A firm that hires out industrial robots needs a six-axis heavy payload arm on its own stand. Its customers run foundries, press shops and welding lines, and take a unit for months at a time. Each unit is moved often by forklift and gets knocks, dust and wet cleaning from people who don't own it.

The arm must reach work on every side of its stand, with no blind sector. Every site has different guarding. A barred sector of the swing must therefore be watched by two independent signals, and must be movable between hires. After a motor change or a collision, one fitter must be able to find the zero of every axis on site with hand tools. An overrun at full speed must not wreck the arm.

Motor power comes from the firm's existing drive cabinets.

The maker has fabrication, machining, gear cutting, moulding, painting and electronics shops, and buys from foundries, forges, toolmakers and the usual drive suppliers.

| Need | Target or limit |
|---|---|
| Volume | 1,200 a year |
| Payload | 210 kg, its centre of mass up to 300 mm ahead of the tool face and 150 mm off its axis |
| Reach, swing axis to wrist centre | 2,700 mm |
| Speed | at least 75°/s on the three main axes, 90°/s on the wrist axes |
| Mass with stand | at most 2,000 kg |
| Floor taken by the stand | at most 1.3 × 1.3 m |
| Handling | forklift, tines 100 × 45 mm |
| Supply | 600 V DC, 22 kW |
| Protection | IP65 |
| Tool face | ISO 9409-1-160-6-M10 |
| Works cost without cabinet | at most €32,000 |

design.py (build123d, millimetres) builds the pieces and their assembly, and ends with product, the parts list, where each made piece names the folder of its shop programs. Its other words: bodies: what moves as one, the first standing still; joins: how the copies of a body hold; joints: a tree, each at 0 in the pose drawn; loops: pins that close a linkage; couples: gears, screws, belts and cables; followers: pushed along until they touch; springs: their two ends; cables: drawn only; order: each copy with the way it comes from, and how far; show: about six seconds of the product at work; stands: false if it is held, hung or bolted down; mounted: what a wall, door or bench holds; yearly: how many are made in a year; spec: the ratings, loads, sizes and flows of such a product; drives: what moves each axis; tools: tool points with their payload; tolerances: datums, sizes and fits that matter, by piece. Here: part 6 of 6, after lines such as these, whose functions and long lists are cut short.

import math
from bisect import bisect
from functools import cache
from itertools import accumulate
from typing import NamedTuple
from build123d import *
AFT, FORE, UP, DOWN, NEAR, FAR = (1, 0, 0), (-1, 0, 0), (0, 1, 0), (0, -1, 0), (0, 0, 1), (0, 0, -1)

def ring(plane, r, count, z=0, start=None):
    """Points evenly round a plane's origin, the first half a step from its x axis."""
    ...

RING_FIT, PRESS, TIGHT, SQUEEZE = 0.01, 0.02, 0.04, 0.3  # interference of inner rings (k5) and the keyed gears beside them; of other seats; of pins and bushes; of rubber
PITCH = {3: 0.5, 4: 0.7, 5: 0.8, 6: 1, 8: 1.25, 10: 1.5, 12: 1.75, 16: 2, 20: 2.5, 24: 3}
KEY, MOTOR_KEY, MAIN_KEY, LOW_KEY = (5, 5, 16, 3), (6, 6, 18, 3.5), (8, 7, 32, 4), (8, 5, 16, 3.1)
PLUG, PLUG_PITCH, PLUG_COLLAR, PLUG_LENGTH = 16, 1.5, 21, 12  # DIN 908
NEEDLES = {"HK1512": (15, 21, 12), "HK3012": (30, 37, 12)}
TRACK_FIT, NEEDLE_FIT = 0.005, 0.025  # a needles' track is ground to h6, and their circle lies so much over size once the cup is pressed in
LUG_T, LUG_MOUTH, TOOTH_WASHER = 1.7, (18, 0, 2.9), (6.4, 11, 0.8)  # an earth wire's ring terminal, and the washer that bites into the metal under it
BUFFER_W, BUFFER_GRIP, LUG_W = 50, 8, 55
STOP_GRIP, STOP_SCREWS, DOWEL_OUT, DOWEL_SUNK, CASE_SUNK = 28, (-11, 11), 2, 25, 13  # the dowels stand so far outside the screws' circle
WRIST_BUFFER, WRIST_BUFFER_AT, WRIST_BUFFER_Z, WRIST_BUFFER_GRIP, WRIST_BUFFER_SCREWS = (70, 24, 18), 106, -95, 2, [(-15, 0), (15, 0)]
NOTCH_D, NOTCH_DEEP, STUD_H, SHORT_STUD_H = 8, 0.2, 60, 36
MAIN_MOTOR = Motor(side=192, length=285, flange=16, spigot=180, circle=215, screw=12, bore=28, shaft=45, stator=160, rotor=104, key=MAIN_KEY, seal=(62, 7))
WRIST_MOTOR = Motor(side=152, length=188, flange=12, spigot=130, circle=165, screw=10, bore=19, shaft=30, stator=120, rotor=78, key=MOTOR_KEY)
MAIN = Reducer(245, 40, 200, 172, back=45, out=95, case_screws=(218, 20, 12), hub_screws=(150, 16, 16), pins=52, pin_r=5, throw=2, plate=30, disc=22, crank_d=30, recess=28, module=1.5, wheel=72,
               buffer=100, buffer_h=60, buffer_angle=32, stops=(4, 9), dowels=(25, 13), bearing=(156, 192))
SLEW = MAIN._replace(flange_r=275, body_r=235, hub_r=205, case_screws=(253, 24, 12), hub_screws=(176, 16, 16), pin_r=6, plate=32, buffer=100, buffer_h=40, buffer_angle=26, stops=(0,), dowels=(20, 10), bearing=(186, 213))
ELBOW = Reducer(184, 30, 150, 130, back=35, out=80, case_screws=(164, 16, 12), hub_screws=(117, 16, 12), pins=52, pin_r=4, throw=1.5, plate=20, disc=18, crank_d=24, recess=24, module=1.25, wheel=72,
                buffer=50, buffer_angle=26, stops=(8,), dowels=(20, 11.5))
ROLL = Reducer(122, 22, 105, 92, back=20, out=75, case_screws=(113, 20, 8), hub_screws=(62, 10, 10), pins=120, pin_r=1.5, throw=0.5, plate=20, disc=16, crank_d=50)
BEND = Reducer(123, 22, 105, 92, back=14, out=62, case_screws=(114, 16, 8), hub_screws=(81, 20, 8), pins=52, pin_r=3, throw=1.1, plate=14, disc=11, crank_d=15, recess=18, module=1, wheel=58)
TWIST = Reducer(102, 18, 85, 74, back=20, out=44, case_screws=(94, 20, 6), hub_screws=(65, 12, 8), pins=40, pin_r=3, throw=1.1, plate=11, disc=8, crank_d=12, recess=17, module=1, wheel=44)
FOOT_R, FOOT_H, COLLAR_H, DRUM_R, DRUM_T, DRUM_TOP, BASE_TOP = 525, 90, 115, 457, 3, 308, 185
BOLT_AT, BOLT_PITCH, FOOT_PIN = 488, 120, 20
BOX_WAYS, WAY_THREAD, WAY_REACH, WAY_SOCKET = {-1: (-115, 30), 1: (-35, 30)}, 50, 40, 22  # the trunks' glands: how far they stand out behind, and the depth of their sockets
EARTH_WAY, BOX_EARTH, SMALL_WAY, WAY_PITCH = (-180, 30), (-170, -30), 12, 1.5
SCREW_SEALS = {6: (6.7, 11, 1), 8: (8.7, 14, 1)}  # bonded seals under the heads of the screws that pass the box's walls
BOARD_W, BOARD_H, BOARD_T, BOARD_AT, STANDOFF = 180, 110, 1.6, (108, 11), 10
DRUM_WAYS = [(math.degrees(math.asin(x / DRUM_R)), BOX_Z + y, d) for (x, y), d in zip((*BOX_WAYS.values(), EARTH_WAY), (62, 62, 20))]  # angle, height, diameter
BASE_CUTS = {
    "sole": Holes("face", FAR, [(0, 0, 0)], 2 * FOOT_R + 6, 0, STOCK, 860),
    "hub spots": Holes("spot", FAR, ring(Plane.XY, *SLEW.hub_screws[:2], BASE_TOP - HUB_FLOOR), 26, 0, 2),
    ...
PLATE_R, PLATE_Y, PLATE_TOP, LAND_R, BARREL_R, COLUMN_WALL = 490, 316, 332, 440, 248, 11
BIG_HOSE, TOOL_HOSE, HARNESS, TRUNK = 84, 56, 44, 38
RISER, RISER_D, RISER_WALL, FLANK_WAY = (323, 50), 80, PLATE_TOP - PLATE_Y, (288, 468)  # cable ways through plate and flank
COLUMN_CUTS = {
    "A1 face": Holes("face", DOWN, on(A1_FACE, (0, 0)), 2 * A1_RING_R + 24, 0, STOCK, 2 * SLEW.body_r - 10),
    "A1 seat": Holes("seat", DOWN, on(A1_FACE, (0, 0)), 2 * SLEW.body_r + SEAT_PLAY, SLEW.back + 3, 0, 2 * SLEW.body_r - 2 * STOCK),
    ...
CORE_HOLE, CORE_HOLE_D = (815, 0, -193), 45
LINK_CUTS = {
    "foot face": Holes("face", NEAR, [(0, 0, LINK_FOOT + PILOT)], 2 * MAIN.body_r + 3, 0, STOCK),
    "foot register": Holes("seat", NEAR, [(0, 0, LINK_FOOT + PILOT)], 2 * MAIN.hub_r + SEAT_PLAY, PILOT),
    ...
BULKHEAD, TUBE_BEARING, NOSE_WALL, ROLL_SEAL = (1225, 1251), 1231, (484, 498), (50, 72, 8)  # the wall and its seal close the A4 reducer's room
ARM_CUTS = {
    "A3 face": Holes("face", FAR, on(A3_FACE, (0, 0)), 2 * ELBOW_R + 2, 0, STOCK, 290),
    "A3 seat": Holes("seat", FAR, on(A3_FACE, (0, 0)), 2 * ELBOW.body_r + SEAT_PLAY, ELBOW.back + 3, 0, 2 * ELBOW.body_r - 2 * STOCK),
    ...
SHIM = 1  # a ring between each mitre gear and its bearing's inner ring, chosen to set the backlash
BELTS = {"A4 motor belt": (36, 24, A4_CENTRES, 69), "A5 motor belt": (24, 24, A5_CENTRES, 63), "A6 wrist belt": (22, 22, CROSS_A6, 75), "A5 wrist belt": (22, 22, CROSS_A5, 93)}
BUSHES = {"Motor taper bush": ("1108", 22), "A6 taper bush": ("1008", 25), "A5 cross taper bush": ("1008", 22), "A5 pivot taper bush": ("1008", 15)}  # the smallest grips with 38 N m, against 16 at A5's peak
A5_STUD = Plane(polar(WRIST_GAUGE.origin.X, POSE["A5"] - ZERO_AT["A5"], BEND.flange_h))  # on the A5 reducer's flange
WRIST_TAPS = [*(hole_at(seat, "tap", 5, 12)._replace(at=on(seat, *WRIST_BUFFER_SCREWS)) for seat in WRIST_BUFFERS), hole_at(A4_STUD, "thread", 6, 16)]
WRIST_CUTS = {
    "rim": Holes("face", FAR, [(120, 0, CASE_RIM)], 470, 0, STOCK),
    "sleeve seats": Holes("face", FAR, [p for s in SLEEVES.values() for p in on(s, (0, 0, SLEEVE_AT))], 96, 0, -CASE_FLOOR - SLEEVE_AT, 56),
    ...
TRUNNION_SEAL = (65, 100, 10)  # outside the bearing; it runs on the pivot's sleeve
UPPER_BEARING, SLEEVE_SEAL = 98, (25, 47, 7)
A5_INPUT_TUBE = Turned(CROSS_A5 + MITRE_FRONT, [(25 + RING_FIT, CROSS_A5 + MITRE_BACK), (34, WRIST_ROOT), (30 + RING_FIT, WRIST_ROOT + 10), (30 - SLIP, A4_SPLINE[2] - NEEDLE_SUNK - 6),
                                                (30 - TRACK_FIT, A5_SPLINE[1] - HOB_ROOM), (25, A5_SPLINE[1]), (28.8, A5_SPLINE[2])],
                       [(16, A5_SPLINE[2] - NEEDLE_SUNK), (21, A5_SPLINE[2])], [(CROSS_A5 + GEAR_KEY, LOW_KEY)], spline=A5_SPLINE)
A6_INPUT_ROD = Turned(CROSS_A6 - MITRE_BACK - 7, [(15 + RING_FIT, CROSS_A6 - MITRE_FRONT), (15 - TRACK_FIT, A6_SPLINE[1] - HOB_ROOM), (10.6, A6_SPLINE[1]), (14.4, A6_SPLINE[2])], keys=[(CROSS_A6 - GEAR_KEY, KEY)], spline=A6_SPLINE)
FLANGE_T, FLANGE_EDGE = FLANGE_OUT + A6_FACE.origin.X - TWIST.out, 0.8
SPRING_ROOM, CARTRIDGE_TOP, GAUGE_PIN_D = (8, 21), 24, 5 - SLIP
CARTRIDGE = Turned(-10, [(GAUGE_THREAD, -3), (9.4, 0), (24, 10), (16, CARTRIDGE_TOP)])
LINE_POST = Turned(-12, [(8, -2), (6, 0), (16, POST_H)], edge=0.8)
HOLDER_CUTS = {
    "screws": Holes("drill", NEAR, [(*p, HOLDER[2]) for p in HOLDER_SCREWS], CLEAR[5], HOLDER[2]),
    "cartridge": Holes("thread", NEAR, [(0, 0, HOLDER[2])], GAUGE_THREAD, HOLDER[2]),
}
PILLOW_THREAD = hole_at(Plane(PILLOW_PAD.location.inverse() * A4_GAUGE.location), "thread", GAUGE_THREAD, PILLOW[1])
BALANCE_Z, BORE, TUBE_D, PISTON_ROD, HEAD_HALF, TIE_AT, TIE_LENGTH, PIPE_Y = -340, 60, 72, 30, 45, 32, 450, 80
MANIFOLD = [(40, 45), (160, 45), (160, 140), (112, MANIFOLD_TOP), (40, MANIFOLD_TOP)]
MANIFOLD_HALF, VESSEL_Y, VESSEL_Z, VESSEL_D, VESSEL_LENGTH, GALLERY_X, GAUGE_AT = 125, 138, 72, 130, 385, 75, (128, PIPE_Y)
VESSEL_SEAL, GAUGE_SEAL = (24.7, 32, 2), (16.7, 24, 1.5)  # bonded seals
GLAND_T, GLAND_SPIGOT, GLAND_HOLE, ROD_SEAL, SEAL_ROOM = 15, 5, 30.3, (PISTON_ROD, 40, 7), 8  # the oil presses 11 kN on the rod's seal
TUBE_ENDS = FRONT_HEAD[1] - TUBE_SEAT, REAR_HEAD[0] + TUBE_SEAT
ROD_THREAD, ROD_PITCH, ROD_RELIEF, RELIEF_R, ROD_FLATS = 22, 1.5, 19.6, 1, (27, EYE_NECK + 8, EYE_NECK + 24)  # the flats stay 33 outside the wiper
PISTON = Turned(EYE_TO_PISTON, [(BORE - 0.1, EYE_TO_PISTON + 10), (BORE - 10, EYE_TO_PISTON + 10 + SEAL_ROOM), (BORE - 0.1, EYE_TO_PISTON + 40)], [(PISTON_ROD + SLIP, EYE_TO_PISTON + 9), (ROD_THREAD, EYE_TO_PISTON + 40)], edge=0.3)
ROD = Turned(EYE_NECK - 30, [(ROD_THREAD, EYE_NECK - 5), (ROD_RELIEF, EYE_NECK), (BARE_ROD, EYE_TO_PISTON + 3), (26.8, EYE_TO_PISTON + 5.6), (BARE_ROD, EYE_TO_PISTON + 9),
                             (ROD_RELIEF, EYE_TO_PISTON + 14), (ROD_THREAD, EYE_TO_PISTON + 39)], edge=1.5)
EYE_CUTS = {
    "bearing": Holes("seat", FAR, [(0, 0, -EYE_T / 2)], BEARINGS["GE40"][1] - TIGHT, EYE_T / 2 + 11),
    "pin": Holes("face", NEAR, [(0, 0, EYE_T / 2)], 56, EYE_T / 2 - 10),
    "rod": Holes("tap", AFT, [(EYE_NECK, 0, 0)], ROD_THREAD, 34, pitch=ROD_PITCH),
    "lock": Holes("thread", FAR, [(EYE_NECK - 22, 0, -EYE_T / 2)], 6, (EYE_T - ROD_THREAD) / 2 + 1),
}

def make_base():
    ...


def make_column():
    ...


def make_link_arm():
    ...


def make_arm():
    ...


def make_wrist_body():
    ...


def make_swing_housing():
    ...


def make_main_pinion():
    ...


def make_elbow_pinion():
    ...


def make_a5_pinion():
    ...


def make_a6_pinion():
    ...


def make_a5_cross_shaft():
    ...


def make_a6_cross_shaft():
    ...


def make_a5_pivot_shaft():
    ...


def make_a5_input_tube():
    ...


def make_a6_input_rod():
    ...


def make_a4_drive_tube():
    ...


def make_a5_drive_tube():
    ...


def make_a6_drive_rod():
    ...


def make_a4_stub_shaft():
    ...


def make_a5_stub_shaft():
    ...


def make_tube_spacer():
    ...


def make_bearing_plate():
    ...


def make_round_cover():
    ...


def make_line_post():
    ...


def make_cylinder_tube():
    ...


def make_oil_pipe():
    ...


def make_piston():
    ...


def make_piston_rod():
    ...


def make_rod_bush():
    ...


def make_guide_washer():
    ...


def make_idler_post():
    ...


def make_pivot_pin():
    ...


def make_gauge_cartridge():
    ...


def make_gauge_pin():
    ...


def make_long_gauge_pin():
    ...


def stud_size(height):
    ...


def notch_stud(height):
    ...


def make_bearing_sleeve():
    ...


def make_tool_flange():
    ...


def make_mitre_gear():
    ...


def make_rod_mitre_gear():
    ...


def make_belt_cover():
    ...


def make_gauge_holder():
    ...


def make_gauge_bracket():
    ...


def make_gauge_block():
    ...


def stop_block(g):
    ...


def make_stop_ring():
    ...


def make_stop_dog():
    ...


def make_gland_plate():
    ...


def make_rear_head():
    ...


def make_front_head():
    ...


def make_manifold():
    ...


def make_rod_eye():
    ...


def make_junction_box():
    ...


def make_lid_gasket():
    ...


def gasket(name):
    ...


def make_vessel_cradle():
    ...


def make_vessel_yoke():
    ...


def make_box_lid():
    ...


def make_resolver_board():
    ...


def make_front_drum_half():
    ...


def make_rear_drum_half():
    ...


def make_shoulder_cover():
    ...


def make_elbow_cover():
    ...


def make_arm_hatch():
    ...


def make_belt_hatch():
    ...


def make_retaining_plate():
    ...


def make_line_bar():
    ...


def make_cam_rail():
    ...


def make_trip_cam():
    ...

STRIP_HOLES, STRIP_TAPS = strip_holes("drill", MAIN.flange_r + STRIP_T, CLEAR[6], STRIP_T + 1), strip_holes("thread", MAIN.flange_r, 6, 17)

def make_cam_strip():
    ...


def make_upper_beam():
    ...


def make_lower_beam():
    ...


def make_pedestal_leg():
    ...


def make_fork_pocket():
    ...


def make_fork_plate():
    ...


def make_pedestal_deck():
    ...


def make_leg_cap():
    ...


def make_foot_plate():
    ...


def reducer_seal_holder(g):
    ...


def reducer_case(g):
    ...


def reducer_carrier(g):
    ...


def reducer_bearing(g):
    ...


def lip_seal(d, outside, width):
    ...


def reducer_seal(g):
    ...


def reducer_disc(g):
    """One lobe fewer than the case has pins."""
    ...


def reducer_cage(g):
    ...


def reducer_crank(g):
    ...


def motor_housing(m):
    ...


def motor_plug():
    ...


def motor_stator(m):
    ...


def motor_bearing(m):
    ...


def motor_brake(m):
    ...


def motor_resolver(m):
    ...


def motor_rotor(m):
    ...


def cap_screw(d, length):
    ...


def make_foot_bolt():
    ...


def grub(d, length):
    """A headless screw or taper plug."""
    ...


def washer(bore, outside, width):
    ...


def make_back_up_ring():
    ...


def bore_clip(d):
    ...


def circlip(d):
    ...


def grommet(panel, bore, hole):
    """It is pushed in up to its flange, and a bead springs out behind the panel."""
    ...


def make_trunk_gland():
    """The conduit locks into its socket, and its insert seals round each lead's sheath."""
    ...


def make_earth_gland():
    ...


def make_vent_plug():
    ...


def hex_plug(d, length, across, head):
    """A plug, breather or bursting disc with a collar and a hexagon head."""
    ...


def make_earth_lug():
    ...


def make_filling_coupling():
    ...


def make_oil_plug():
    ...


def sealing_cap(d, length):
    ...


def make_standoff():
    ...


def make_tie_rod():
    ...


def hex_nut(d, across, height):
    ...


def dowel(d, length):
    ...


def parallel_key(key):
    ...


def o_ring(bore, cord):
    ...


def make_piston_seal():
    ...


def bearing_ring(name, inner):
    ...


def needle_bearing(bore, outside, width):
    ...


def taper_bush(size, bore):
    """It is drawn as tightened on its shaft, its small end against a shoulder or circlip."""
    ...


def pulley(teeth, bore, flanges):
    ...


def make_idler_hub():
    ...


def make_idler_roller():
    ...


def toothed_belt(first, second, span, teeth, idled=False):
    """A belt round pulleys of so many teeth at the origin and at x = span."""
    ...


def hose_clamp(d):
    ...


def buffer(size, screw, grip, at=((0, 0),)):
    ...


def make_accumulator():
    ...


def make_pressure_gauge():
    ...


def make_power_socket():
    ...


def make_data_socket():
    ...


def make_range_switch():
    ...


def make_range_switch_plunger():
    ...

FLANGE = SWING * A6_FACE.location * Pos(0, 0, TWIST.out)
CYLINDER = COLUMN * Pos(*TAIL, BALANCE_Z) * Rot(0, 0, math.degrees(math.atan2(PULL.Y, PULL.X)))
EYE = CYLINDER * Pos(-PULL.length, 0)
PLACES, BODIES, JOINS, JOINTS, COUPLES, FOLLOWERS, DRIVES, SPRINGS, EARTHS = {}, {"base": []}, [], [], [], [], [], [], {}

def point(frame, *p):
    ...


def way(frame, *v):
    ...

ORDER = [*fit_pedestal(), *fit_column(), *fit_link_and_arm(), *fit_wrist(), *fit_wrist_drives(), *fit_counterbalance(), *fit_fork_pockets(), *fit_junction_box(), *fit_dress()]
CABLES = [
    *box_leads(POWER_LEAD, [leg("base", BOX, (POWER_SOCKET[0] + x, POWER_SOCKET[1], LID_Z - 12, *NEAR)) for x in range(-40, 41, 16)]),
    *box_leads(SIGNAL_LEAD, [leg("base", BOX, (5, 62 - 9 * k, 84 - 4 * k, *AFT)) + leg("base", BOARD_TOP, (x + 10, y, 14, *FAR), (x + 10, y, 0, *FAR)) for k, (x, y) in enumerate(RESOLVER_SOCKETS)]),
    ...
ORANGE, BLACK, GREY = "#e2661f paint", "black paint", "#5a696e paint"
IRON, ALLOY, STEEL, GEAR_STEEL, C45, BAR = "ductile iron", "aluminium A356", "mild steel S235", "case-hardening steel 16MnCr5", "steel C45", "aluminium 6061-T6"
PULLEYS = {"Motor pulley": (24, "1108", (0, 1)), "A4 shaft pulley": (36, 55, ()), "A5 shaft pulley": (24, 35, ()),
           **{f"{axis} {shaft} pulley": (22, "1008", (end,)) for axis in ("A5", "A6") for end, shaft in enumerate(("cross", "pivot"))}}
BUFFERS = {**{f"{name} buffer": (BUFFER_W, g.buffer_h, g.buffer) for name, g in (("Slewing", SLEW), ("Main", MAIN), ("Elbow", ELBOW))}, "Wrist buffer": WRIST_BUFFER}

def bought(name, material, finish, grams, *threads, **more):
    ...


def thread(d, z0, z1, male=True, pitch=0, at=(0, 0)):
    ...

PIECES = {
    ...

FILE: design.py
    "Box drain": bought("breather drain plug M12x1.5 with O-ring, IP66", "brass", "nickel", 25, thread(SMALL_WAY, 0, -10, pitch=WAY_PITCH)),
    "Box seal": bought("bonded seal M8, 8.7 x 14 x 1, steel and NBR", "steel", "zinc steel", 0.6),
    "Earth seal": bought("bonded seal M6, 6.7 x 11 x 1, steel and NBR", "steel", "zinc steel", 0.4),
    "Earth nut": {"bought": "ISO4032 M6"},
    "Drum grommet": bought("rubber grommet for a 20 hole in a 3 sheet, bore 10", "rubber NBR", "black rubber", 3),
    "Riser grommet": bought("rubber grommet for an 80 hole in a 16 wall, bore 68", "rubber NBR", "black rubber", 55),
    "Flank grommet": bought("rubber grommet for an 80 hole in an 11 wall, bore 60", "rubber NBR", "black rubber", 50),
    "Stop dowel": bought("hardened dowel pin ISO 8734 20 x 50", "steel", "ground steel", 122),
    "Main stop dowel": bought("hardened dowel pin ISO 8734 25 x 50", "steel", "ground steel", 190),
    "Pin screw": {"bought": "ISO4026 M10x20", "finish": "blackened steel"},
    "Lock screw": {"bought": "ISO4026 M6x6", "finish": "blackened steel"},
    "Gear shim": bought("shim ring 25 x 35 x 1, steel, DIN 988", "steel", "steel", 4),
    "Rod shim": bought("shim ring 15 x 21 x 1, steel, DIN 988", "steel", "steel", 1),
    "Gauge spring": bought("compression spring, wire 0.5, outside 7.5, free length 19, 6 active coils", "stainless steel 304", "stainless steel", 0.3),
    "Earth lug": bought("crimp ring terminal 6 mm2 for M6, tinned", "copper", "tin", 2),
    "Tooth washer": bought("serrated lock washer DIN 6798 A 6.4", "spring steel", "zinc steel", 0.4),
    "Filler plug": bought("hexagon screw plug DIN910 M16x1.5 with magnet and captive seal", STEEL, "zinc steel", 40, thread(PLUG, 0, -PLUG_LENGTH, pitch=PLUG_PITCH)),
    "Taper plug": bought("taper screw plug DIN906 M16x1.5, steel", STEEL, "zinc steel", 12, thread(PLUG, 0, -10, pitch=PLUG_PITCH)),
    "Flange plug": bought("taper screw plug DIN906 M8x1, steel", STEEL, "zinc steel", 2, thread(8, 0, -8, pitch=1)),
    "Breather": bought("cylinder breather M10x1 with sintered bronze filter and captive seal, 100 l/min at 0.2 bar", "brass", "nickel", 14, thread(10, 0, -7, pitch=1)),
    "Bursting disc": bought("bursting disc plug M16x1.5 with captive seal, 250 bar", "steel", "zinc steel", 45, thread(PLUG, 0, -PLUG_LENGTH, pitch=PLUG_PITCH)),
    "Vessel seal": bought("bonded seal M24, 24.7 x 32 x 2, steel and NBR", "steel", "zinc steel", 4),
    "Gauge seal": bought("bonded seal M16, 16.7 x 24 x 1.5, steel and NBR", "steel", "zinc steel", 2),
    "Back-up ring": bought("split back-up ring 11.6 x 14 x 1", "PTFE", "white plastic", 0.1, flexible=True),
    "Rod wiper": bought("metal-cased rod wiper 30 x 40 x 7", "rubber NBR", "black rubber", 9),
    "A4 seal": bought("rotary shaft seal 50 x 72 x 8, type A, FKM", "rubber FKM", "black rubber", 35),
    "Trunnion seal": bought("rotary shaft seal 65 x 100 x 10, type A, FKM", "rubber FKM", "black rubber", 85),
    "Tube seal": bought("rotary shaft seal 30 x 37 x 4, type G", "rubber NBR", "black rubber", 3),
    "Sleeve seal": bought("rotary shaft seal 25 x 47 x 7, type A, FKM", "rubber FKM", "black rubber", 17),
    "Oil plug": bought("screw plug DIN908 M16x1.5 with captive seal, steel", STEEL, "zinc steel", 22, thread(PLUG, 0, -PLUG_LENGTH, pitch=PLUG_PITCH)),
    "Core plug": bought("push-in sealing cap 45 x 9", "rubber NBR", "black rubber", 10),
    "Standoff": bought("brass board pillar M3, 10 high", "brass", "brass", 2, thread(3, 0, -6), thread(3, STANDOFF, 2, male=False)),
    "Pinion seal": bought("rotary shaft seal 30 x 47 x 7, type A, FKM", "rubber FKM", "black rubber", 15),
    "Rod seal": bought("hydraulic rod seal 30 x 40 x 7, u-cup, 400 bar", "rubber NBR", "blue rubber", 4),
    "Piston seal": bought("hydraulic piston seal 60 x 50 x 7, u-cup, 400 bar", "rubber NBR", "blue rubber", 6),
    "Accumulator": bought("nitrogen bladder accumulator 3 l, 330 bar, port M24x1.5", "steel", BLACK, 8500, thread(24, 0, -18, pitch=1.5)),
    "Pressure gauge": bought("back-entry pressure gauge 63, 0 to 400 bar, M16x1.5", "stainless steel 304", "stainless steel", 200, thread(PLUG, 0, -PLUG_LENGTH, pitch=PLUG_PITCH)),
    "Power socket": bought("keyed heavy-duty motor connector, six modules, 690 V 70 A", "aluminium", "grey paint", 450),
    "Data socket": bought("keyed circular connector M23, 17 poles, 60 V 7 A", "brass", "nickel", 70),
    **{name: bought("two-track plunger limit switch 24 V 2 A, IP65", material, finish, grams) for name, material, finish, grams in (("Range switch", "aluminium", BLACK, 530), ("Range switch plunger", "steel", "steel", 10))},
}
for unit, g in (("Slewing reducer", SLEW), ("Main reducer", MAIN), ("Elbow reducer", ELBOW), ("A5 reducer", BEND), ("A6 reducer", TWIST)):
    PIECES[f"{unit} carrier"]["threads"] = [thread(g.hub_screws[2], g.out, g.out - 2 * g.hub_screws[2], False, at=p) for p in ring(Plane.XY, *g.hub_screws[:2])]
PIECES["A5 reducer case"]["threads"] = [thread(6, BEND.flange_h, BEND.flange_h - 12, False, at=tuple(A5_STUD.origin))]
PIECES["Piston rod"]["threads"] = [thread(ROD_THREAD, *ends, pitch=ROD_PITCH) for ends in ((ROD.start, ROD.outside[0][1]), (ROD.outside[-2][1], ROD.outside[-1][1]))]
PIECES["Piston"]["threads"] = [thread(ROD_THREAD, PISTON.inside[0][1], PISTON.inside[1][1], False, ROD_PITCH)]
for name, size in (("Gauge cartridge", CARTRIDGE), ("Line post", LINE_POST), ("Notch stud", stud_size(STUD_H)), ("Short notch stud", stud_size(SHORT_STUD_H))):
    PIECES[name]["threads"] = [thread(size.outside[0][0], size.start, size.outside[0][1])]
TAPPED = {"Main reducer case": STRIP_TAPS, "Rod eye": [EYE_CUTS["rod"]], "Base": [BASE_CUTS["notch stud"]], "Column": [COLUMN_CUTS["A1 gauge"], COLUMN_CUTS["A2 gauge"]],
          "Link arm": [LINK_CUTS["notch stud"], LINK_CUTS["gauge"]], "Arm": [ARM_CUTS["posts"]], "Wrist body": WRIST_TAPS[-1:],
          "Gauge holder": [HOLDER_CUTS["cartridge"]], "Gauge bracket": [HOLDER_CUTS["cartridge"]], "Gauge block": [PILLOW_THREAD]}
for name, tapped in TAPPED.items():
    PIECES[name]["threads"] = PIECES[name].get("threads", []) + [{"male": False, "d": h.d, "pitch": h.pitch or PITCH[h.d], "from": list(p), "to": list(Vector(p) - Vector(h.way) * h.depth)} for h in tapped for p in h.at]


def copies(piece, shape):
    return [place * shape for place in PLACES[piece]]


if __name__ == "__main__":
    assembly = Compound(children=[
        *copies("Foot plate", make_foot_plate()),  # Foot plate
        *copies("Pedestal leg", make_pedestal_leg()),  # Pedestal leg
        *copies("Leg cap", make_leg_cap()),  # Leg cap
        *copies("Lower beam", make_lower_beam()),  # Lower beam
        *copies("Upper beam", make_upper_beam()),  # Upper beam
        *copies("Pedestal deck", make_pedestal_deck()),  # Pedestal deck
        *copies("Locating pin", dowel(FOOT_PIN, 40)),  # Locating pin
        *copies("Tooth washer", washer(*TOOTH_WASHER)),  # Tooth washer
        *copies("Earth lug", make_earth_lug()),  # Earth lug
        *copies("Screw M6x10", cap_screw(6, 10)),  # Screw M6x10
        *copies("Slewing reducer case", reducer_case(SLEW)),  # Slewing reducer case
        *copies("Slewing reducer carrier", reducer_carrier(SLEW)),  # Slewing reducer carrier
        *copies("Slewing reducer main bearing", reducer_bearing(SLEW)),  # Slewing reducer main bearing
        *copies("Slewing reducer seal", reducer_seal(SLEW)),  # Slewing reducer seal
        *copies("Slewing reducer crank", reducer_crank(SLEW)),  # Slewing reducer crank
        *copies("Slewing reducer disc", reducer_disc(SLEW)),  # Slewing reducer disc
        *copies("Slewing reducer needle cage", reducer_cage(SLEW)),  # Slewing reducer needle cage
        *copies("Main reducer case", reducer_case(MAIN)),  # Main reducer case
        *copies("Main reducer carrier", reducer_carrier(MAIN)),  # Main reducer carrier

        *copies("Main reducer main bearing", reducer_bearing(MAIN)),  # Main reducer main bearing
        *copies("Main reducer seal", reducer_seal(MAIN)),  # Main reducer seal
        *copies("Main reducer crank", reducer_crank(MAIN)),  # Main reducer crank
        *copies("Main reducer disc", reducer_disc(MAIN)),  # Main reducer disc
        *copies("Main reducer needle cage", reducer_cage(MAIN)),  # Main reducer needle cage
        *copies("Cam rail", make_cam_rail()),  # Cam rail
        *copies("Column", make_column()),  # Column
        *copies("Stop dowel", dowel(SLEW.dowels[0], 2 * DOWEL_SUNK)),  # Stop dowel
        *copies("Slewing stop block", stop_block(SLEW)),  # Slewing stop block
        *copies("Screw M12x90", cap_screw(12, 90)),  # Screw M12x90
        *copies("Slewing buffer", buffer(BUFFERS["Slewing buffer"], 6, BUFFER_GRIP)),  # Slewing buffer
        *copies("Main stop dowel", dowel(MAIN.dowels[0], 2 * DOWEL_SUNK)),  # Main stop dowel
        *copies("Main buffer", buffer(BUFFERS["Main buffer"], 6, BUFFER_GRIP)),  # Main buffer
        *copies("Screw M6x20", cap_screw(6, 20)),  # Screw M6x20
        *copies("Screw M12x45", cap_screw(12, 45)),  # Screw M12x45
        *copies("Vent plug", make_vent_plug()),  # Vent plug
        *copies("Screw M6x30", cap_screw(6, 30)),  # Screw M6x30
        *copies("Harness clamp", hose_clamp(HARNESS)),  # Harness clamp
        *copies("Trunk clamp", hose_clamp(TRUNK)),  # Trunk clamp
        *copies("Screw M6x16", cap_screw(6, 16)),  # Screw M6x16
        *copies("Gauge cartridge", make_gauge_cartridge()),  # Gauge cartridge
        *copies("Gauge spring", washer(6.5, 7.5, SPRING_ROOM[1] - SPRING_ROOM[0])),  # Gauge spring
        *copies("Gauge pin", make_gauge_pin()),  # Gauge pin
        *copies("Long gauge pin", make_long_gauge_pin()),  # Long gauge pin
        *copies("Circlip 5", circlip(5)),  # Circlip 5
        *copies("Riser grommet", grommet(RISER_WALL, RISER_D - 12, RISER_D)),  # Riser grommet
        *copies("Flank grommet", grommet(COLUMN_WALL, RISER_D - 20, RISER_D)),  # Flank grommet
        *copies("Stop ring", make_stop_ring()),  # Stop ring
        *copies("Stop dog", make_stop_dog()),  # Stop dog
        *copies("Base", make_base()),  # Base
        *copies("Oil plug", make_oil_plug()),  # Oil plug
        *copies("Notch stud", notch_stud(STUD_H)),  # Notch stud
        *copies("Rear drum half", make_rear_drum_half()),  # Rear drum half
        *copies("Front drum half", make_front_drum_half()),  # Front drum half
        *copies("Drum grommet", grommet(DRUM_T + 0.2, 10, DRUM_WAYS[-1][2])),  # Drum grommet
        *copies("Screw M6x12", cap_screw(6, 12)),  # Screw M6x12
        *copies("Screw M16x55", cap_screw(16, 55)),  # Screw M16x55
        *copies("Foot bolt", make_foot_bolt()),  # Foot bolt
        *copies("Main motor housing", motor_housing(MAIN_MOTOR)),  # Main motor housing
        *copies("Main motor stator", motor_stator(MAIN_MOTOR)),  # Main motor stator
        *copies("Main motor brake", motor_brake(MAIN_MOTOR)),  # Main motor brake
        *copies("Main motor resolver", motor_resolver(MAIN_MOTOR)),  # Main motor resolver
        *copies("Main motor bearing", motor_bearing(MAIN_MOTOR)),  # Main motor bearing
        *copies("Main motor plug", motor_plug()),  # Main motor plug
        *copies("Main motor seal", lip_seal(MAIN_MOTOR.shaft, *MAIN_MOTOR.seal)),  # Main motor seal
        *copies("Main motor rotor", motor_rotor(MAIN_MOTOR)),  # Main motor rotor
        *copies("Main pinion", make_main_pinion()),  # Main pinion
        *copies("Main key", parallel_key(MAIN_KEY)),  # Main key
        *copies("Screw M12x35", cap_screw(12, 35)),  # Screw M12x35
        *copies("Main stop block", stop_block(MAIN)),  # Main stop block
        *copies("Cam strip", make_cam_strip()),  # Cam strip
        *copies("Link arm", make_link_arm()),  # Link arm
        *copies("Core plug", sealing_cap(CORE_HOLE_D, 9)),  # Core plug
        *copies("Arm", make_arm()),  # Arm
        *copies("Pinion seal", lip_seal(30, 47 + SQUEEZE, 7)),  # Pinion seal
        *copies("A4 seal", lip_seal(ROLL_SEAL[0], ROLL_SEAL[1] + SQUEEZE, ROLL_SEAL[2])),  # A4 seal
        *copies("Elbow reducer case", reducer_case(ELBOW)),  # Elbow reducer case
        *copies("Elbow reducer carrier", reducer_carrier(ELBOW)),  # Elbow reducer carrier
        *copies("Elbow reducer main bearing", reducer_bearing(ELBOW)),  # Elbow reducer main bearing
        *copies("Elbow reducer seal", reducer_seal(ELBOW)),  # Elbow reducer seal
        *copies("Elbow reducer crank", reducer_crank(ELBOW)),  # Elbow reducer crank
        *copies("Elbow reducer disc", reducer_disc(ELBOW)),  # Elbow reducer disc
        *copies("Elbow reducer needle cage", reducer_cage(ELBOW)),  # Elbow reducer needle cage
        *copies("Filler plug", hex_plug(PLUG, PLUG_LENGTH, 19, 14)),  # Filler plug
        *copies("Taper plug", grub(PLUG, 10)),  # Taper plug
        *copies("Elbow stop block", stop_block(ELBOW)),  # Elbow stop block
        *copies("Screw M12x80", cap_screw(12, 80)),  # Screw M12x80
        *copies("Elbow buffer", buffer(BUFFERS["Elbow buffer"], 6, BUFFER_GRIP)),  # Elbow buffer
        *copies("Screw M12x40", cap_screw(12, 40)),  # Screw M12x40
        *copies("Screw M12x50", cap_screw(12, 50)),  # Screw M12x50
        *copies("Elbow pinion", make_elbow_pinion()),  # Elbow pinion
        *copies("Shoulder cover", make_shoulder_cover()),  # Shoulder cover
        *copies("Elbow cover", make_elbow_cover()),  # Elbow cover
        *copies("Wrist body", make_wrist_body()),  # Wrist body
        *copies("Swing housing", make_swing_housing()),  # Swing housing
        *copies("A4 reducer case", reducer_case(ROLL)),  # A4 reducer case
        *copies("A4 reducer carrier", reducer_carrier(ROLL)),  # A4 reducer carrier
        *copies("A4 reducer main bearing", reducer_bearing(ROLL)),  # A4 reducer main bearing
        *copies("A4 reducer seal", reducer_seal(ROLL)),  # A4 reducer seal
        *copies("A4 reducer crank", reducer_crank(ROLL)),  # A4 reducer crank
        *copies("A4 reducer disc", reducer_disc(ROLL)),  # A4 reducer disc
        *copies("A4 reducer needle cage", reducer_cage(ROLL)),  # A4 reducer needle cage
        *copies("A5 reducer case", reducer_case(BEND)),  # A5 reducer case
        *copies("A5 reducer carrier", reducer_carrier(BEND)),  # A5 reducer carrier
        *copies("A5 reducer main bearing", reducer_bearing(BEND)),  # A5 reducer main bearing
        *copies("A5 reducer seal", reducer_seal(BEND)),  # A5 reducer seal
        *copies("A5 reducer seal holder", reducer_seal_holder(BEND)),  # A5 reducer seal holder
        *copies("A5 reducer crank", reducer_crank(BEND)),  # A5 reducer crank
        *copies("A5 reducer disc", reducer_disc(BEND)),  # A5 reducer disc
        *copies("A5 reducer needle cage", reducer_cage(BEND)),  # A5 reducer needle cage
        *copies("A6 reducer case", reducer_case(TWIST)),  # A6 reducer case
        *copies("A6 reducer carrier", reducer_carrier(TWIST)),  # A6 reducer carrier
        *copies("A6 reducer main bearing", reducer_bearing(TWIST)),  # A6 reducer main bearing
        *copies("A6 reducer seal", reducer_seal(TWIST)),  # A6 reducer seal
        *copies("A6 reducer crank", reducer_crank(TWIST)),  # A6 reducer crank
        *copies("A6 reducer disc", reducer_disc(TWIST)),  # A6 reducer disc
        *copies("A6 reducer needle cage", reducer_cage(TWIST)),  # A6 reducer needle cage
        *copies("Bearing sleeve", make_bearing_sleeve()),  # Bearing sleeve
        *copies("A6 pinion", make_a6_pinion()),  # A6 pinion
        *copies("Mitre gear", make_mitre_gear()),  # Mitre gear
        *copies("Bearing 6005 inner ring", bearing_ring("6005", inner=True)),  # Bearing 6005 inner ring
        *copies("Bearing 6005 outer ring", bearing_ring("6005", inner=False)),  # Bearing 6005 outer ring
        *copies("Gear shim", washer(25 + RING_FIT, 35, SHIM)),  # Gear shim
        *copies("Low key", parallel_key(LOW_KEY)),  # Low key
        *copies("Screw M5x20", cap_screw(5, 20)),  # Screw M5x20
        *copies("Bearing 6013 inner ring", bearing_ring("6013", inner=True)),  # Bearing 6013 inner ring
        *copies("Bearing 6013 outer ring", bearing_ring("6013", inner=False)),  # Bearing 6013 outer ring
        *copies("Trunnion seal", lip_seal(TRUNNION_SEAL[0], TRUNNION_SEAL[1] + SQUEEZE, TRUNNION_SEAL[2])),  # Trunnion seal
        *copies("Tool flange", make_tool_flange()),  # Tool flange
        *copies("Screw M8x25", cap_screw(8, 25)),  # Screw M8x25
        *copies("Flange plug", grub(8, 8)),  # Flange plug
        *copies("Screw M8x35", cap_screw(8, 35)),  # Screw M8x35
        *copies("A6 cross shaft", make_a6_cross_shaft()),  # A6 cross shaft
        *copies("Sleeve seal", lip_seal(SLEEVE_SEAL[0], SLEEVE_SEAL[1] + SQUEEZE, SLEEVE_SEAL[2])),  # Sleeve seal
        *copies("Pivot seal", lip_seal(15, 21 + SQUEEZE, 3)),  # Pivot seal
        *copies("Circlip 25", circlip(25)),  # Circlip 25
        *copies("Wrist buffer", buffer(WRIST_BUFFER, 5, WRIST_BUFFER_GRIP, WRIST_BUFFER_SCREWS)),  # Wrist buffer
        *copies("Screw M5x12", cap_screw(5, 12)),  # Screw M5x12
        *copies("A5 pivot shaft", make_a5_pivot_shaft()),  # A5 pivot shaft
        *copies("A5 pinion", make_a5_pinion()),  # A5 pinion
        *copies("Round cover", make_round_cover()),  # Round cover
        *copies("Belt cover", make_belt_cover()),  # Belt cover
        *copies("Bearing 6902 inner ring", bearing_ring("6902", inner=True)),  # Bearing 6902 inner ring
        *copies("Bearing 6902 outer ring", bearing_ring("6902", inner=False)),  # Bearing 6902 outer ring
        *copies("Key", parallel_key(KEY)),  # Key
        *copies("Screw M8x50", cap_screw(8, 50)),  # Screw M8x50
        *copies("A6 input rod", make_a6_input_rod()),  # A6 input rod
        *copies("Rod mitre gear", make_rod_mitre_gear()),  # Rod mitre gear
        *copies("Rod shim", washer(15 + RING_FIT, 21, SHIM)),  # Rod shim
        *copies("A5 input tube", make_a5_input_tube()),  # A5 input tube
        *copies("Bearing 61906 inner ring", bearing_ring("61906", inner=True)),  # Bearing 61906 inner ring
        *copies("Bearing 61906 outer ring", bearing_ring("61906", inner=False)),  # Bearing 61906 outer ring
        *copies("Needle bearing HK1512", needle_bearing(*NEEDLES["HK1512"])),  # Needle bearing HK1512
        *copies("Needle bearing HK3012", needle_bearing(*NEEDLES["HK3012"])),  # Needle bearing HK3012
        *copies("Tube seal", lip_seal(30, 37 + SQUEEZE, 4)),  # Tube seal
        *copies("Screw M10x110", cap_screw(10, 110)),  # Screw M10x110
        *copies("Shaft cap", sealing_cap(21, 4)),  # Shaft cap
        *copies("A5 cross shaft", make_a5_cross_shaft()),  # A5 cross shaft
        *copies("Motor key", parallel_key(MOTOR_KEY)),  # Motor key
        *copies("A6 cross pulley", pulley(*PULLEYS["A6 cross pulley"])),  # A6 cross pulley
        *copies("A6 pivot pulley", pulley(*PULLEYS["A6 pivot pulley"])),  # A6 pivot pulley
        *copies("A6 taper bush", taper_bush(*BUSHES["A6 taper bush"])),  # A6 taper bush
        *copies("A6 wrist belt", toothed_belt(*BELTS["A6 wrist belt"], idled=True)),  # A6 wrist belt
        *copies("Idler hub", make_idler_hub()),  # Idler hub
        *copies("Idler roller", make_idler_roller()),  # Idler roller
        *copies("Idler post", make_idler_post()),  # Idler post
        *copies("A5 cross pulley", pulley(*PULLEYS["A5 cross pulley"])),  # A5 cross pulley
        *copies("A5 pivot pulley", pulley(*PULLEYS["A5 pivot pulley"])),  # A5 pivot pulley
        *copies("Circlip 15", circlip(15)),  # Circlip 15
        *copies("A5 cross taper bush", taper_bush(*BUSHES["A5 cross taper bush"])),  # A5 cross taper bush
        *copies("A5 pivot taper bush", taper_bush(*BUSHES["A5 pivot taper bush"])),  # A5 pivot taper bush
        *copies("A5 wrist belt", toothed_belt(*BELTS["A5 wrist belt"], idled=True)),  # A5 wrist belt
        *copies("Screw M8x70", cap_screw(8, 70)),  # Screw M8x70
        *copies("Cover dowel", dowel(5, 12)),  # Cover dowel
        *copies("Belt hatch", make_belt_hatch()),  # Belt hatch
        *copies("Gauge holder", make_gauge_holder()),  # Gauge holder
        *copies("Short notch stud", notch_stud(SHORT_STUD_H)),  # Short notch stud
        *copies("Gauge bracket", make_gauge_bracket()),  # Gauge bracket
        *copies("Screw M5x45", cap_screw(5, 45)),  # Screw M5x45
        *copies("Gauge block", make_gauge_block()),  # Gauge block
        *copies("A4 drive tube", make_a4_drive_tube()),  # A4 drive tube
        *copies("A5 drive tube", make_a5_drive_tube()),  # A5 drive tube
        *copies("Bearing plate", make_bearing_plate()),  # Bearing plate
        *copies("Bearing 61911 inner ring", bearing_ring("61911", inner=True)),  # Bearing 61911 inner ring
        *copies("Bearing 61911 outer ring", bearing_ring("61911", inner=False)),  # Bearing 61911 outer ring
        *copies("Bearing 61907 inner ring", bearing_ring("61907", inner=True)),  # Bearing 61907 inner ring
        *copies("Bearing 61907 outer ring", bearing_ring("61907", inner=False)),  # Bearing 61907 outer ring
        *copies("A4 shaft pulley", pulley(*PULLEYS["A4 shaft pulley"])),  # A4 shaft pulley
        *copies("A5 shaft pulley", pulley(*PULLEYS["A5 shaft pulley"])),  # A5 shaft pulley
        *copies("Tube spacer", make_tube_spacer()),  # Tube spacer
        *copies("Bore circlip 80", bore_clip(80)),  # Bore circlip 80
        *copies("Bore circlip 55", bore_clip(55)),  # Bore circlip 55
        *copies("Circlip 35", circlip(35)),  # Circlip 35
        *copies("Circlip 55", circlip(55)),  # Circlip 55
        *copies("Wrist motor housing", motor_housing(WRIST_MOTOR)),  # Wrist motor housing
        *copies("Wrist motor stator", motor_stator(WRIST_MOTOR)),  # Wrist motor stator
        *copies("Wrist motor brake", motor_brake(WRIST_MOTOR)),  # Wrist motor brake
        *copies("Wrist motor resolver", motor_resolver(WRIST_MOTOR)),  # Wrist motor resolver
        *copies("Wrist motor bearing", motor_bearing(WRIST_MOTOR)),  # Wrist motor bearing
        *copies("Wrist motor plug", motor_plug()),  # Wrist motor plug
        *copies("Wrist motor rotor", motor_rotor(WRIST_MOTOR)),  # Wrist motor rotor
        *copies("A4 stub shaft", make_a4_stub_shaft()),  # A4 stub shaft
        *copies("Motor pulley", pulley(*PULLEYS["Motor pulley"])),  # Motor pulley
        *copies("Motor taper bush", taper_bush(*BUSHES["Motor taper bush"])),  # Motor taper bush
        *copies("A4 motor belt", toothed_belt(*BELTS["A4 motor belt"])),  # A4 motor belt
        *copies("Screw M10x30", cap_screw(10, 30)),  # Screw M10x30
        *copies("A5 stub shaft", make_a5_stub_shaft()),  # A5 stub shaft
        *copies("A5 motor belt", toothed_belt(*BELTS["A5 motor belt"])),  # A5 motor belt
        *copies("A6 drive rod", make_a6_drive_rod()),  # A6 drive rod
        *copies("Rear head", make_rear_head()),  # Rear head
        *copies("Front head", make_front_head()),  # Front head
        *copies("Manifold", make_manifold()),  # Manifold
        *copies("Rod bush", make_rod_bush()),  # Rod bush
        *copies("Rod seal", lip_seal(*ROD_SEAL)),  # Rod seal
        *copies("Gland plate", make_gland_plate()),  # Gland plate
        *copies("Rod wiper", lip_seal(PISTON_ROD, ROD_SEAL[1] + SQUEEZE, ROD_SEAL[2])),  # Rod wiper
        *copies("Rod eye", make_rod_eye()),  # Rod eye
        *copies("Bearing GE40 inner ring", bearing_ring("GE40", inner=True)),  # Bearing GE40 inner ring
        *copies("Bearing GE40 outer ring", bearing_ring("GE40", inner=False)),  # Bearing GE40 outer ring
        *copies("Piston rod", make_piston_rod()),  # Piston rod
        *copies("Piston O-ring", o_ring(26, 2)),  # Piston O-ring
        *copies("Piston", make_piston()),  # Piston
        *copies("Piston seal", make_piston_seal()),  # Piston seal
        *copies("Lock screw", grub(6, 6)),  # Lock screw
        *copies("Cylinder tube", make_cylinder_tube()),  # Cylinder tube
        *copies("Tube O-ring", o_ring(66, 3)),  # Tube O-ring
        *copies("Oil pipe", make_oil_pipe()),  # Oil pipe
        *copies("Back-up ring", make_back_up_ring()),  # Back-up ring
        *copies("Pipe O-ring", o_ring(11, 1.5)),  # Pipe O-ring
        *copies("Vessel cradle", make_vessel_cradle()),  # Vessel cradle
        *copies("Tie rod", make_tie_rod()),  # Tie rod
        *copies("Tie nut", hex_nut(10, 16, 8.4)),  # Tie nut
        *copies("Breather", hex_plug(10, 7, 13, 12)),  # Breather
        *copies("Vessel seal", washer(*VESSEL_SEAL)),  # Vessel seal
        *copies("Accumulator", make_accumulator()),  # Accumulator
        *copies("Vessel yoke", make_vessel_yoke()),  # Vessel yoke
        *copies("Screw M8x110", cap_screw(8, 110)),  # Screw M8x110
        *copies("Bursting disc", hex_plug(PLUG, PLUG_LENGTH, 19, 11)),  # Bursting disc
        *copies("Filling coupling", make_filling_coupling()),  # Filling coupling
        *copies("Gauge seal", washer(*GAUGE_SEAL)),  # Gauge seal
        *copies("Pressure gauge", make_pressure_gauge()),  # Pressure gauge
        *copies("Pivot pin", make_pivot_pin()),  # Pivot pin
        *copies("Pin screw", grub(10, 20)),  # Pin screw
        *copies("Guide washer", make_guide_washer()),  # Guide washer
        *copies("Retaining plate", make_retaining_plate()),  # Retaining plate
        *copies("Fork plate", make_fork_plate()),  # Fork plate
        *copies("Fork pocket", make_fork_pocket()),  # Fork pocket
        *copies("Screw M16x35", cap_screw(16, 35)),  # Screw M16x35
        *copies("Junction box", make_junction_box()),  # Junction box
        *copies("Trunk gland", make_trunk_gland()),  # Trunk gland
        *copies("Gland nut", hex_nut(WAY_THREAD, 60, 5)),  # Gland nut
        *copies("Earth gland", make_earth_gland()),  # Earth gland
        *copies("Box drain", hex_plug(SMALL_WAY, 10, 17, 11)),  # Box drain
        *copies("Earth seal", washer(*SCREW_SEALS[6])),  # Earth seal
        *copies("Earth nut", hex_nut(6, 10, 5.2)),  # Earth nut
        *copies("Box seal", washer(*SCREW_SEALS[8])),  # Box seal
        *copies("Box lid", make_box_lid()),  # Box lid
        *copies("Power gasket", gasket("Power gasket")),  # Power gasket
        *copies("Data gasket", gasket("Data gasket")),  # Data gasket
        *copies("Power socket", make_power_socket()),  # Power socket
        *copies("Data socket", make_data_socket()),  # Data socket
        *copies("Screw M5x16", cap_screw(5, 16)),  # Screw M5x16
        *copies("Screw M8x20", cap_screw(8, 20)),  # Screw M8x20
        *copies("Standoff", make_standoff()),  # Standoff
        *copies("Resolver board", make_resolver_board()),  # Resolver board
        *copies("Screw M3x8", cap_screw(3, 8)),  # Screw M3x8
        *copies("Range switch", make_range_switch()),  # Range switch
        *copies("Range switch plunger", make_range_switch_plunger()),  # Range switch plunger
        *copies("Trip cam", make_trip_cam()),  # Trip cam
        *copies("Switch gasket", gasket("Switch gasket")),  # Switch gasket
        *copies("Lid gasket", make_lid_gasket()),  # Lid gasket
        *copies("Screw M5x14", cap_screw(5, 14)),  # Screw M5x14
        *copies("Arm hatch", make_arm_hatch()),  # Arm hatch
        *copies("Line post", make_line_post()),  # Line post
        *copies("Line bar", make_line_bar()),  # Line bar
        *copies("Large hose clamp", hose_clamp(BIG_HOSE)),  # Large hose clamp
        *copies("Hose clamp", hose_clamp(TOOL_HOSE)),  # Hose clamp
    ])

product = {
    "name": "Six-axis heavy payload robot arm",
    "yearly": 1200,
    "pieces": PIECES,
    "bodies": BODIES,
    "joins": JOINS,
    "joints": JOINTS,
    "couples": COUPLES,
    "loops": [{"between": ["piston rod", "link arm"], "at": point(EYE, 0, 0, 0), "axis": way(EYE, *NEAR)}],
    "followers": FOLLOWERS,
    "springs": SPRINGS,
    "drives": DRIVES,
    "tools": [{"on": "Tool flange-1", "at": point(FLANGE, 0, 0, FLANGE_T), "payload_kg": 210}],
    "cables": CABLES,
    "order": ORDER,
    # The main motors' spigots centre the pinions in their reducers, and the register centres the wrist on A4.
    "tolerances": {piece: {"features": [{"at": list(Vector(seat.at[0]) - Vector(seat.way) * 2), "d": seat.d, "size": [0, 0.045]} for seat in seats]}
                   for piece, seats in (("Column", [COLUMN_CUTS["A1 spigot"], COLUMN_CUTS["A2 spigot"]]), ("Arm", [ARM_CUTS["A3 spigot"]]), ("Wrist body", [WRIST_CUTS["register"]]))}
    | {piece: {"features": [{"at": [d / 2, 0, end - 12], "size": [-0.006, TRACK_FIT], "ra": 0.2}]}  # the needles' tracks
       for piece, (d, end) in (("A5 input tube", A5_INPUT_TUBE.outside[4]), ("A6 input rod", A6_INPUT_ROD.outside[1]))},
    "show": [
        {"move": {"A1": 35, "A2": 60, "A3": -45, "A5": 5}, "seconds": 1.5},
        {"move": {"A1": 35, "A2": 85, "A3": -50, "A5": -15, "A6": 90}, "seconds": 1},
        {"move": {"A1": -60, "A2": 50, "A3": -75, "A4": 90, "A5": -20, "A6": -90}, "seconds": 2},
        {"move": {"A1": 0, "A2": 0, "A3": 0, "A4": 0, "A5": 0, "A6": 0}, "seconds": 1.5},
    ],
    "stands": False,
    "mounted": [f"Foot plate-{k + 1}" for k in range(4)],
    "spec": {"grams": 1267000 + 400000, "volts": 600, "watts": 22000, "ip": 65,
             "flows": [{"of": "oil", "bar": 200, "in": point(CYLINDER, TUBE_ENDS[0] + 20, (BORE + PISTON_ROD) / 4, 0), "out": point(CYLINDER, MANIFOLD[0][0], VESSEL_Y, VESSEL_Z), "bore": 6}]},
}
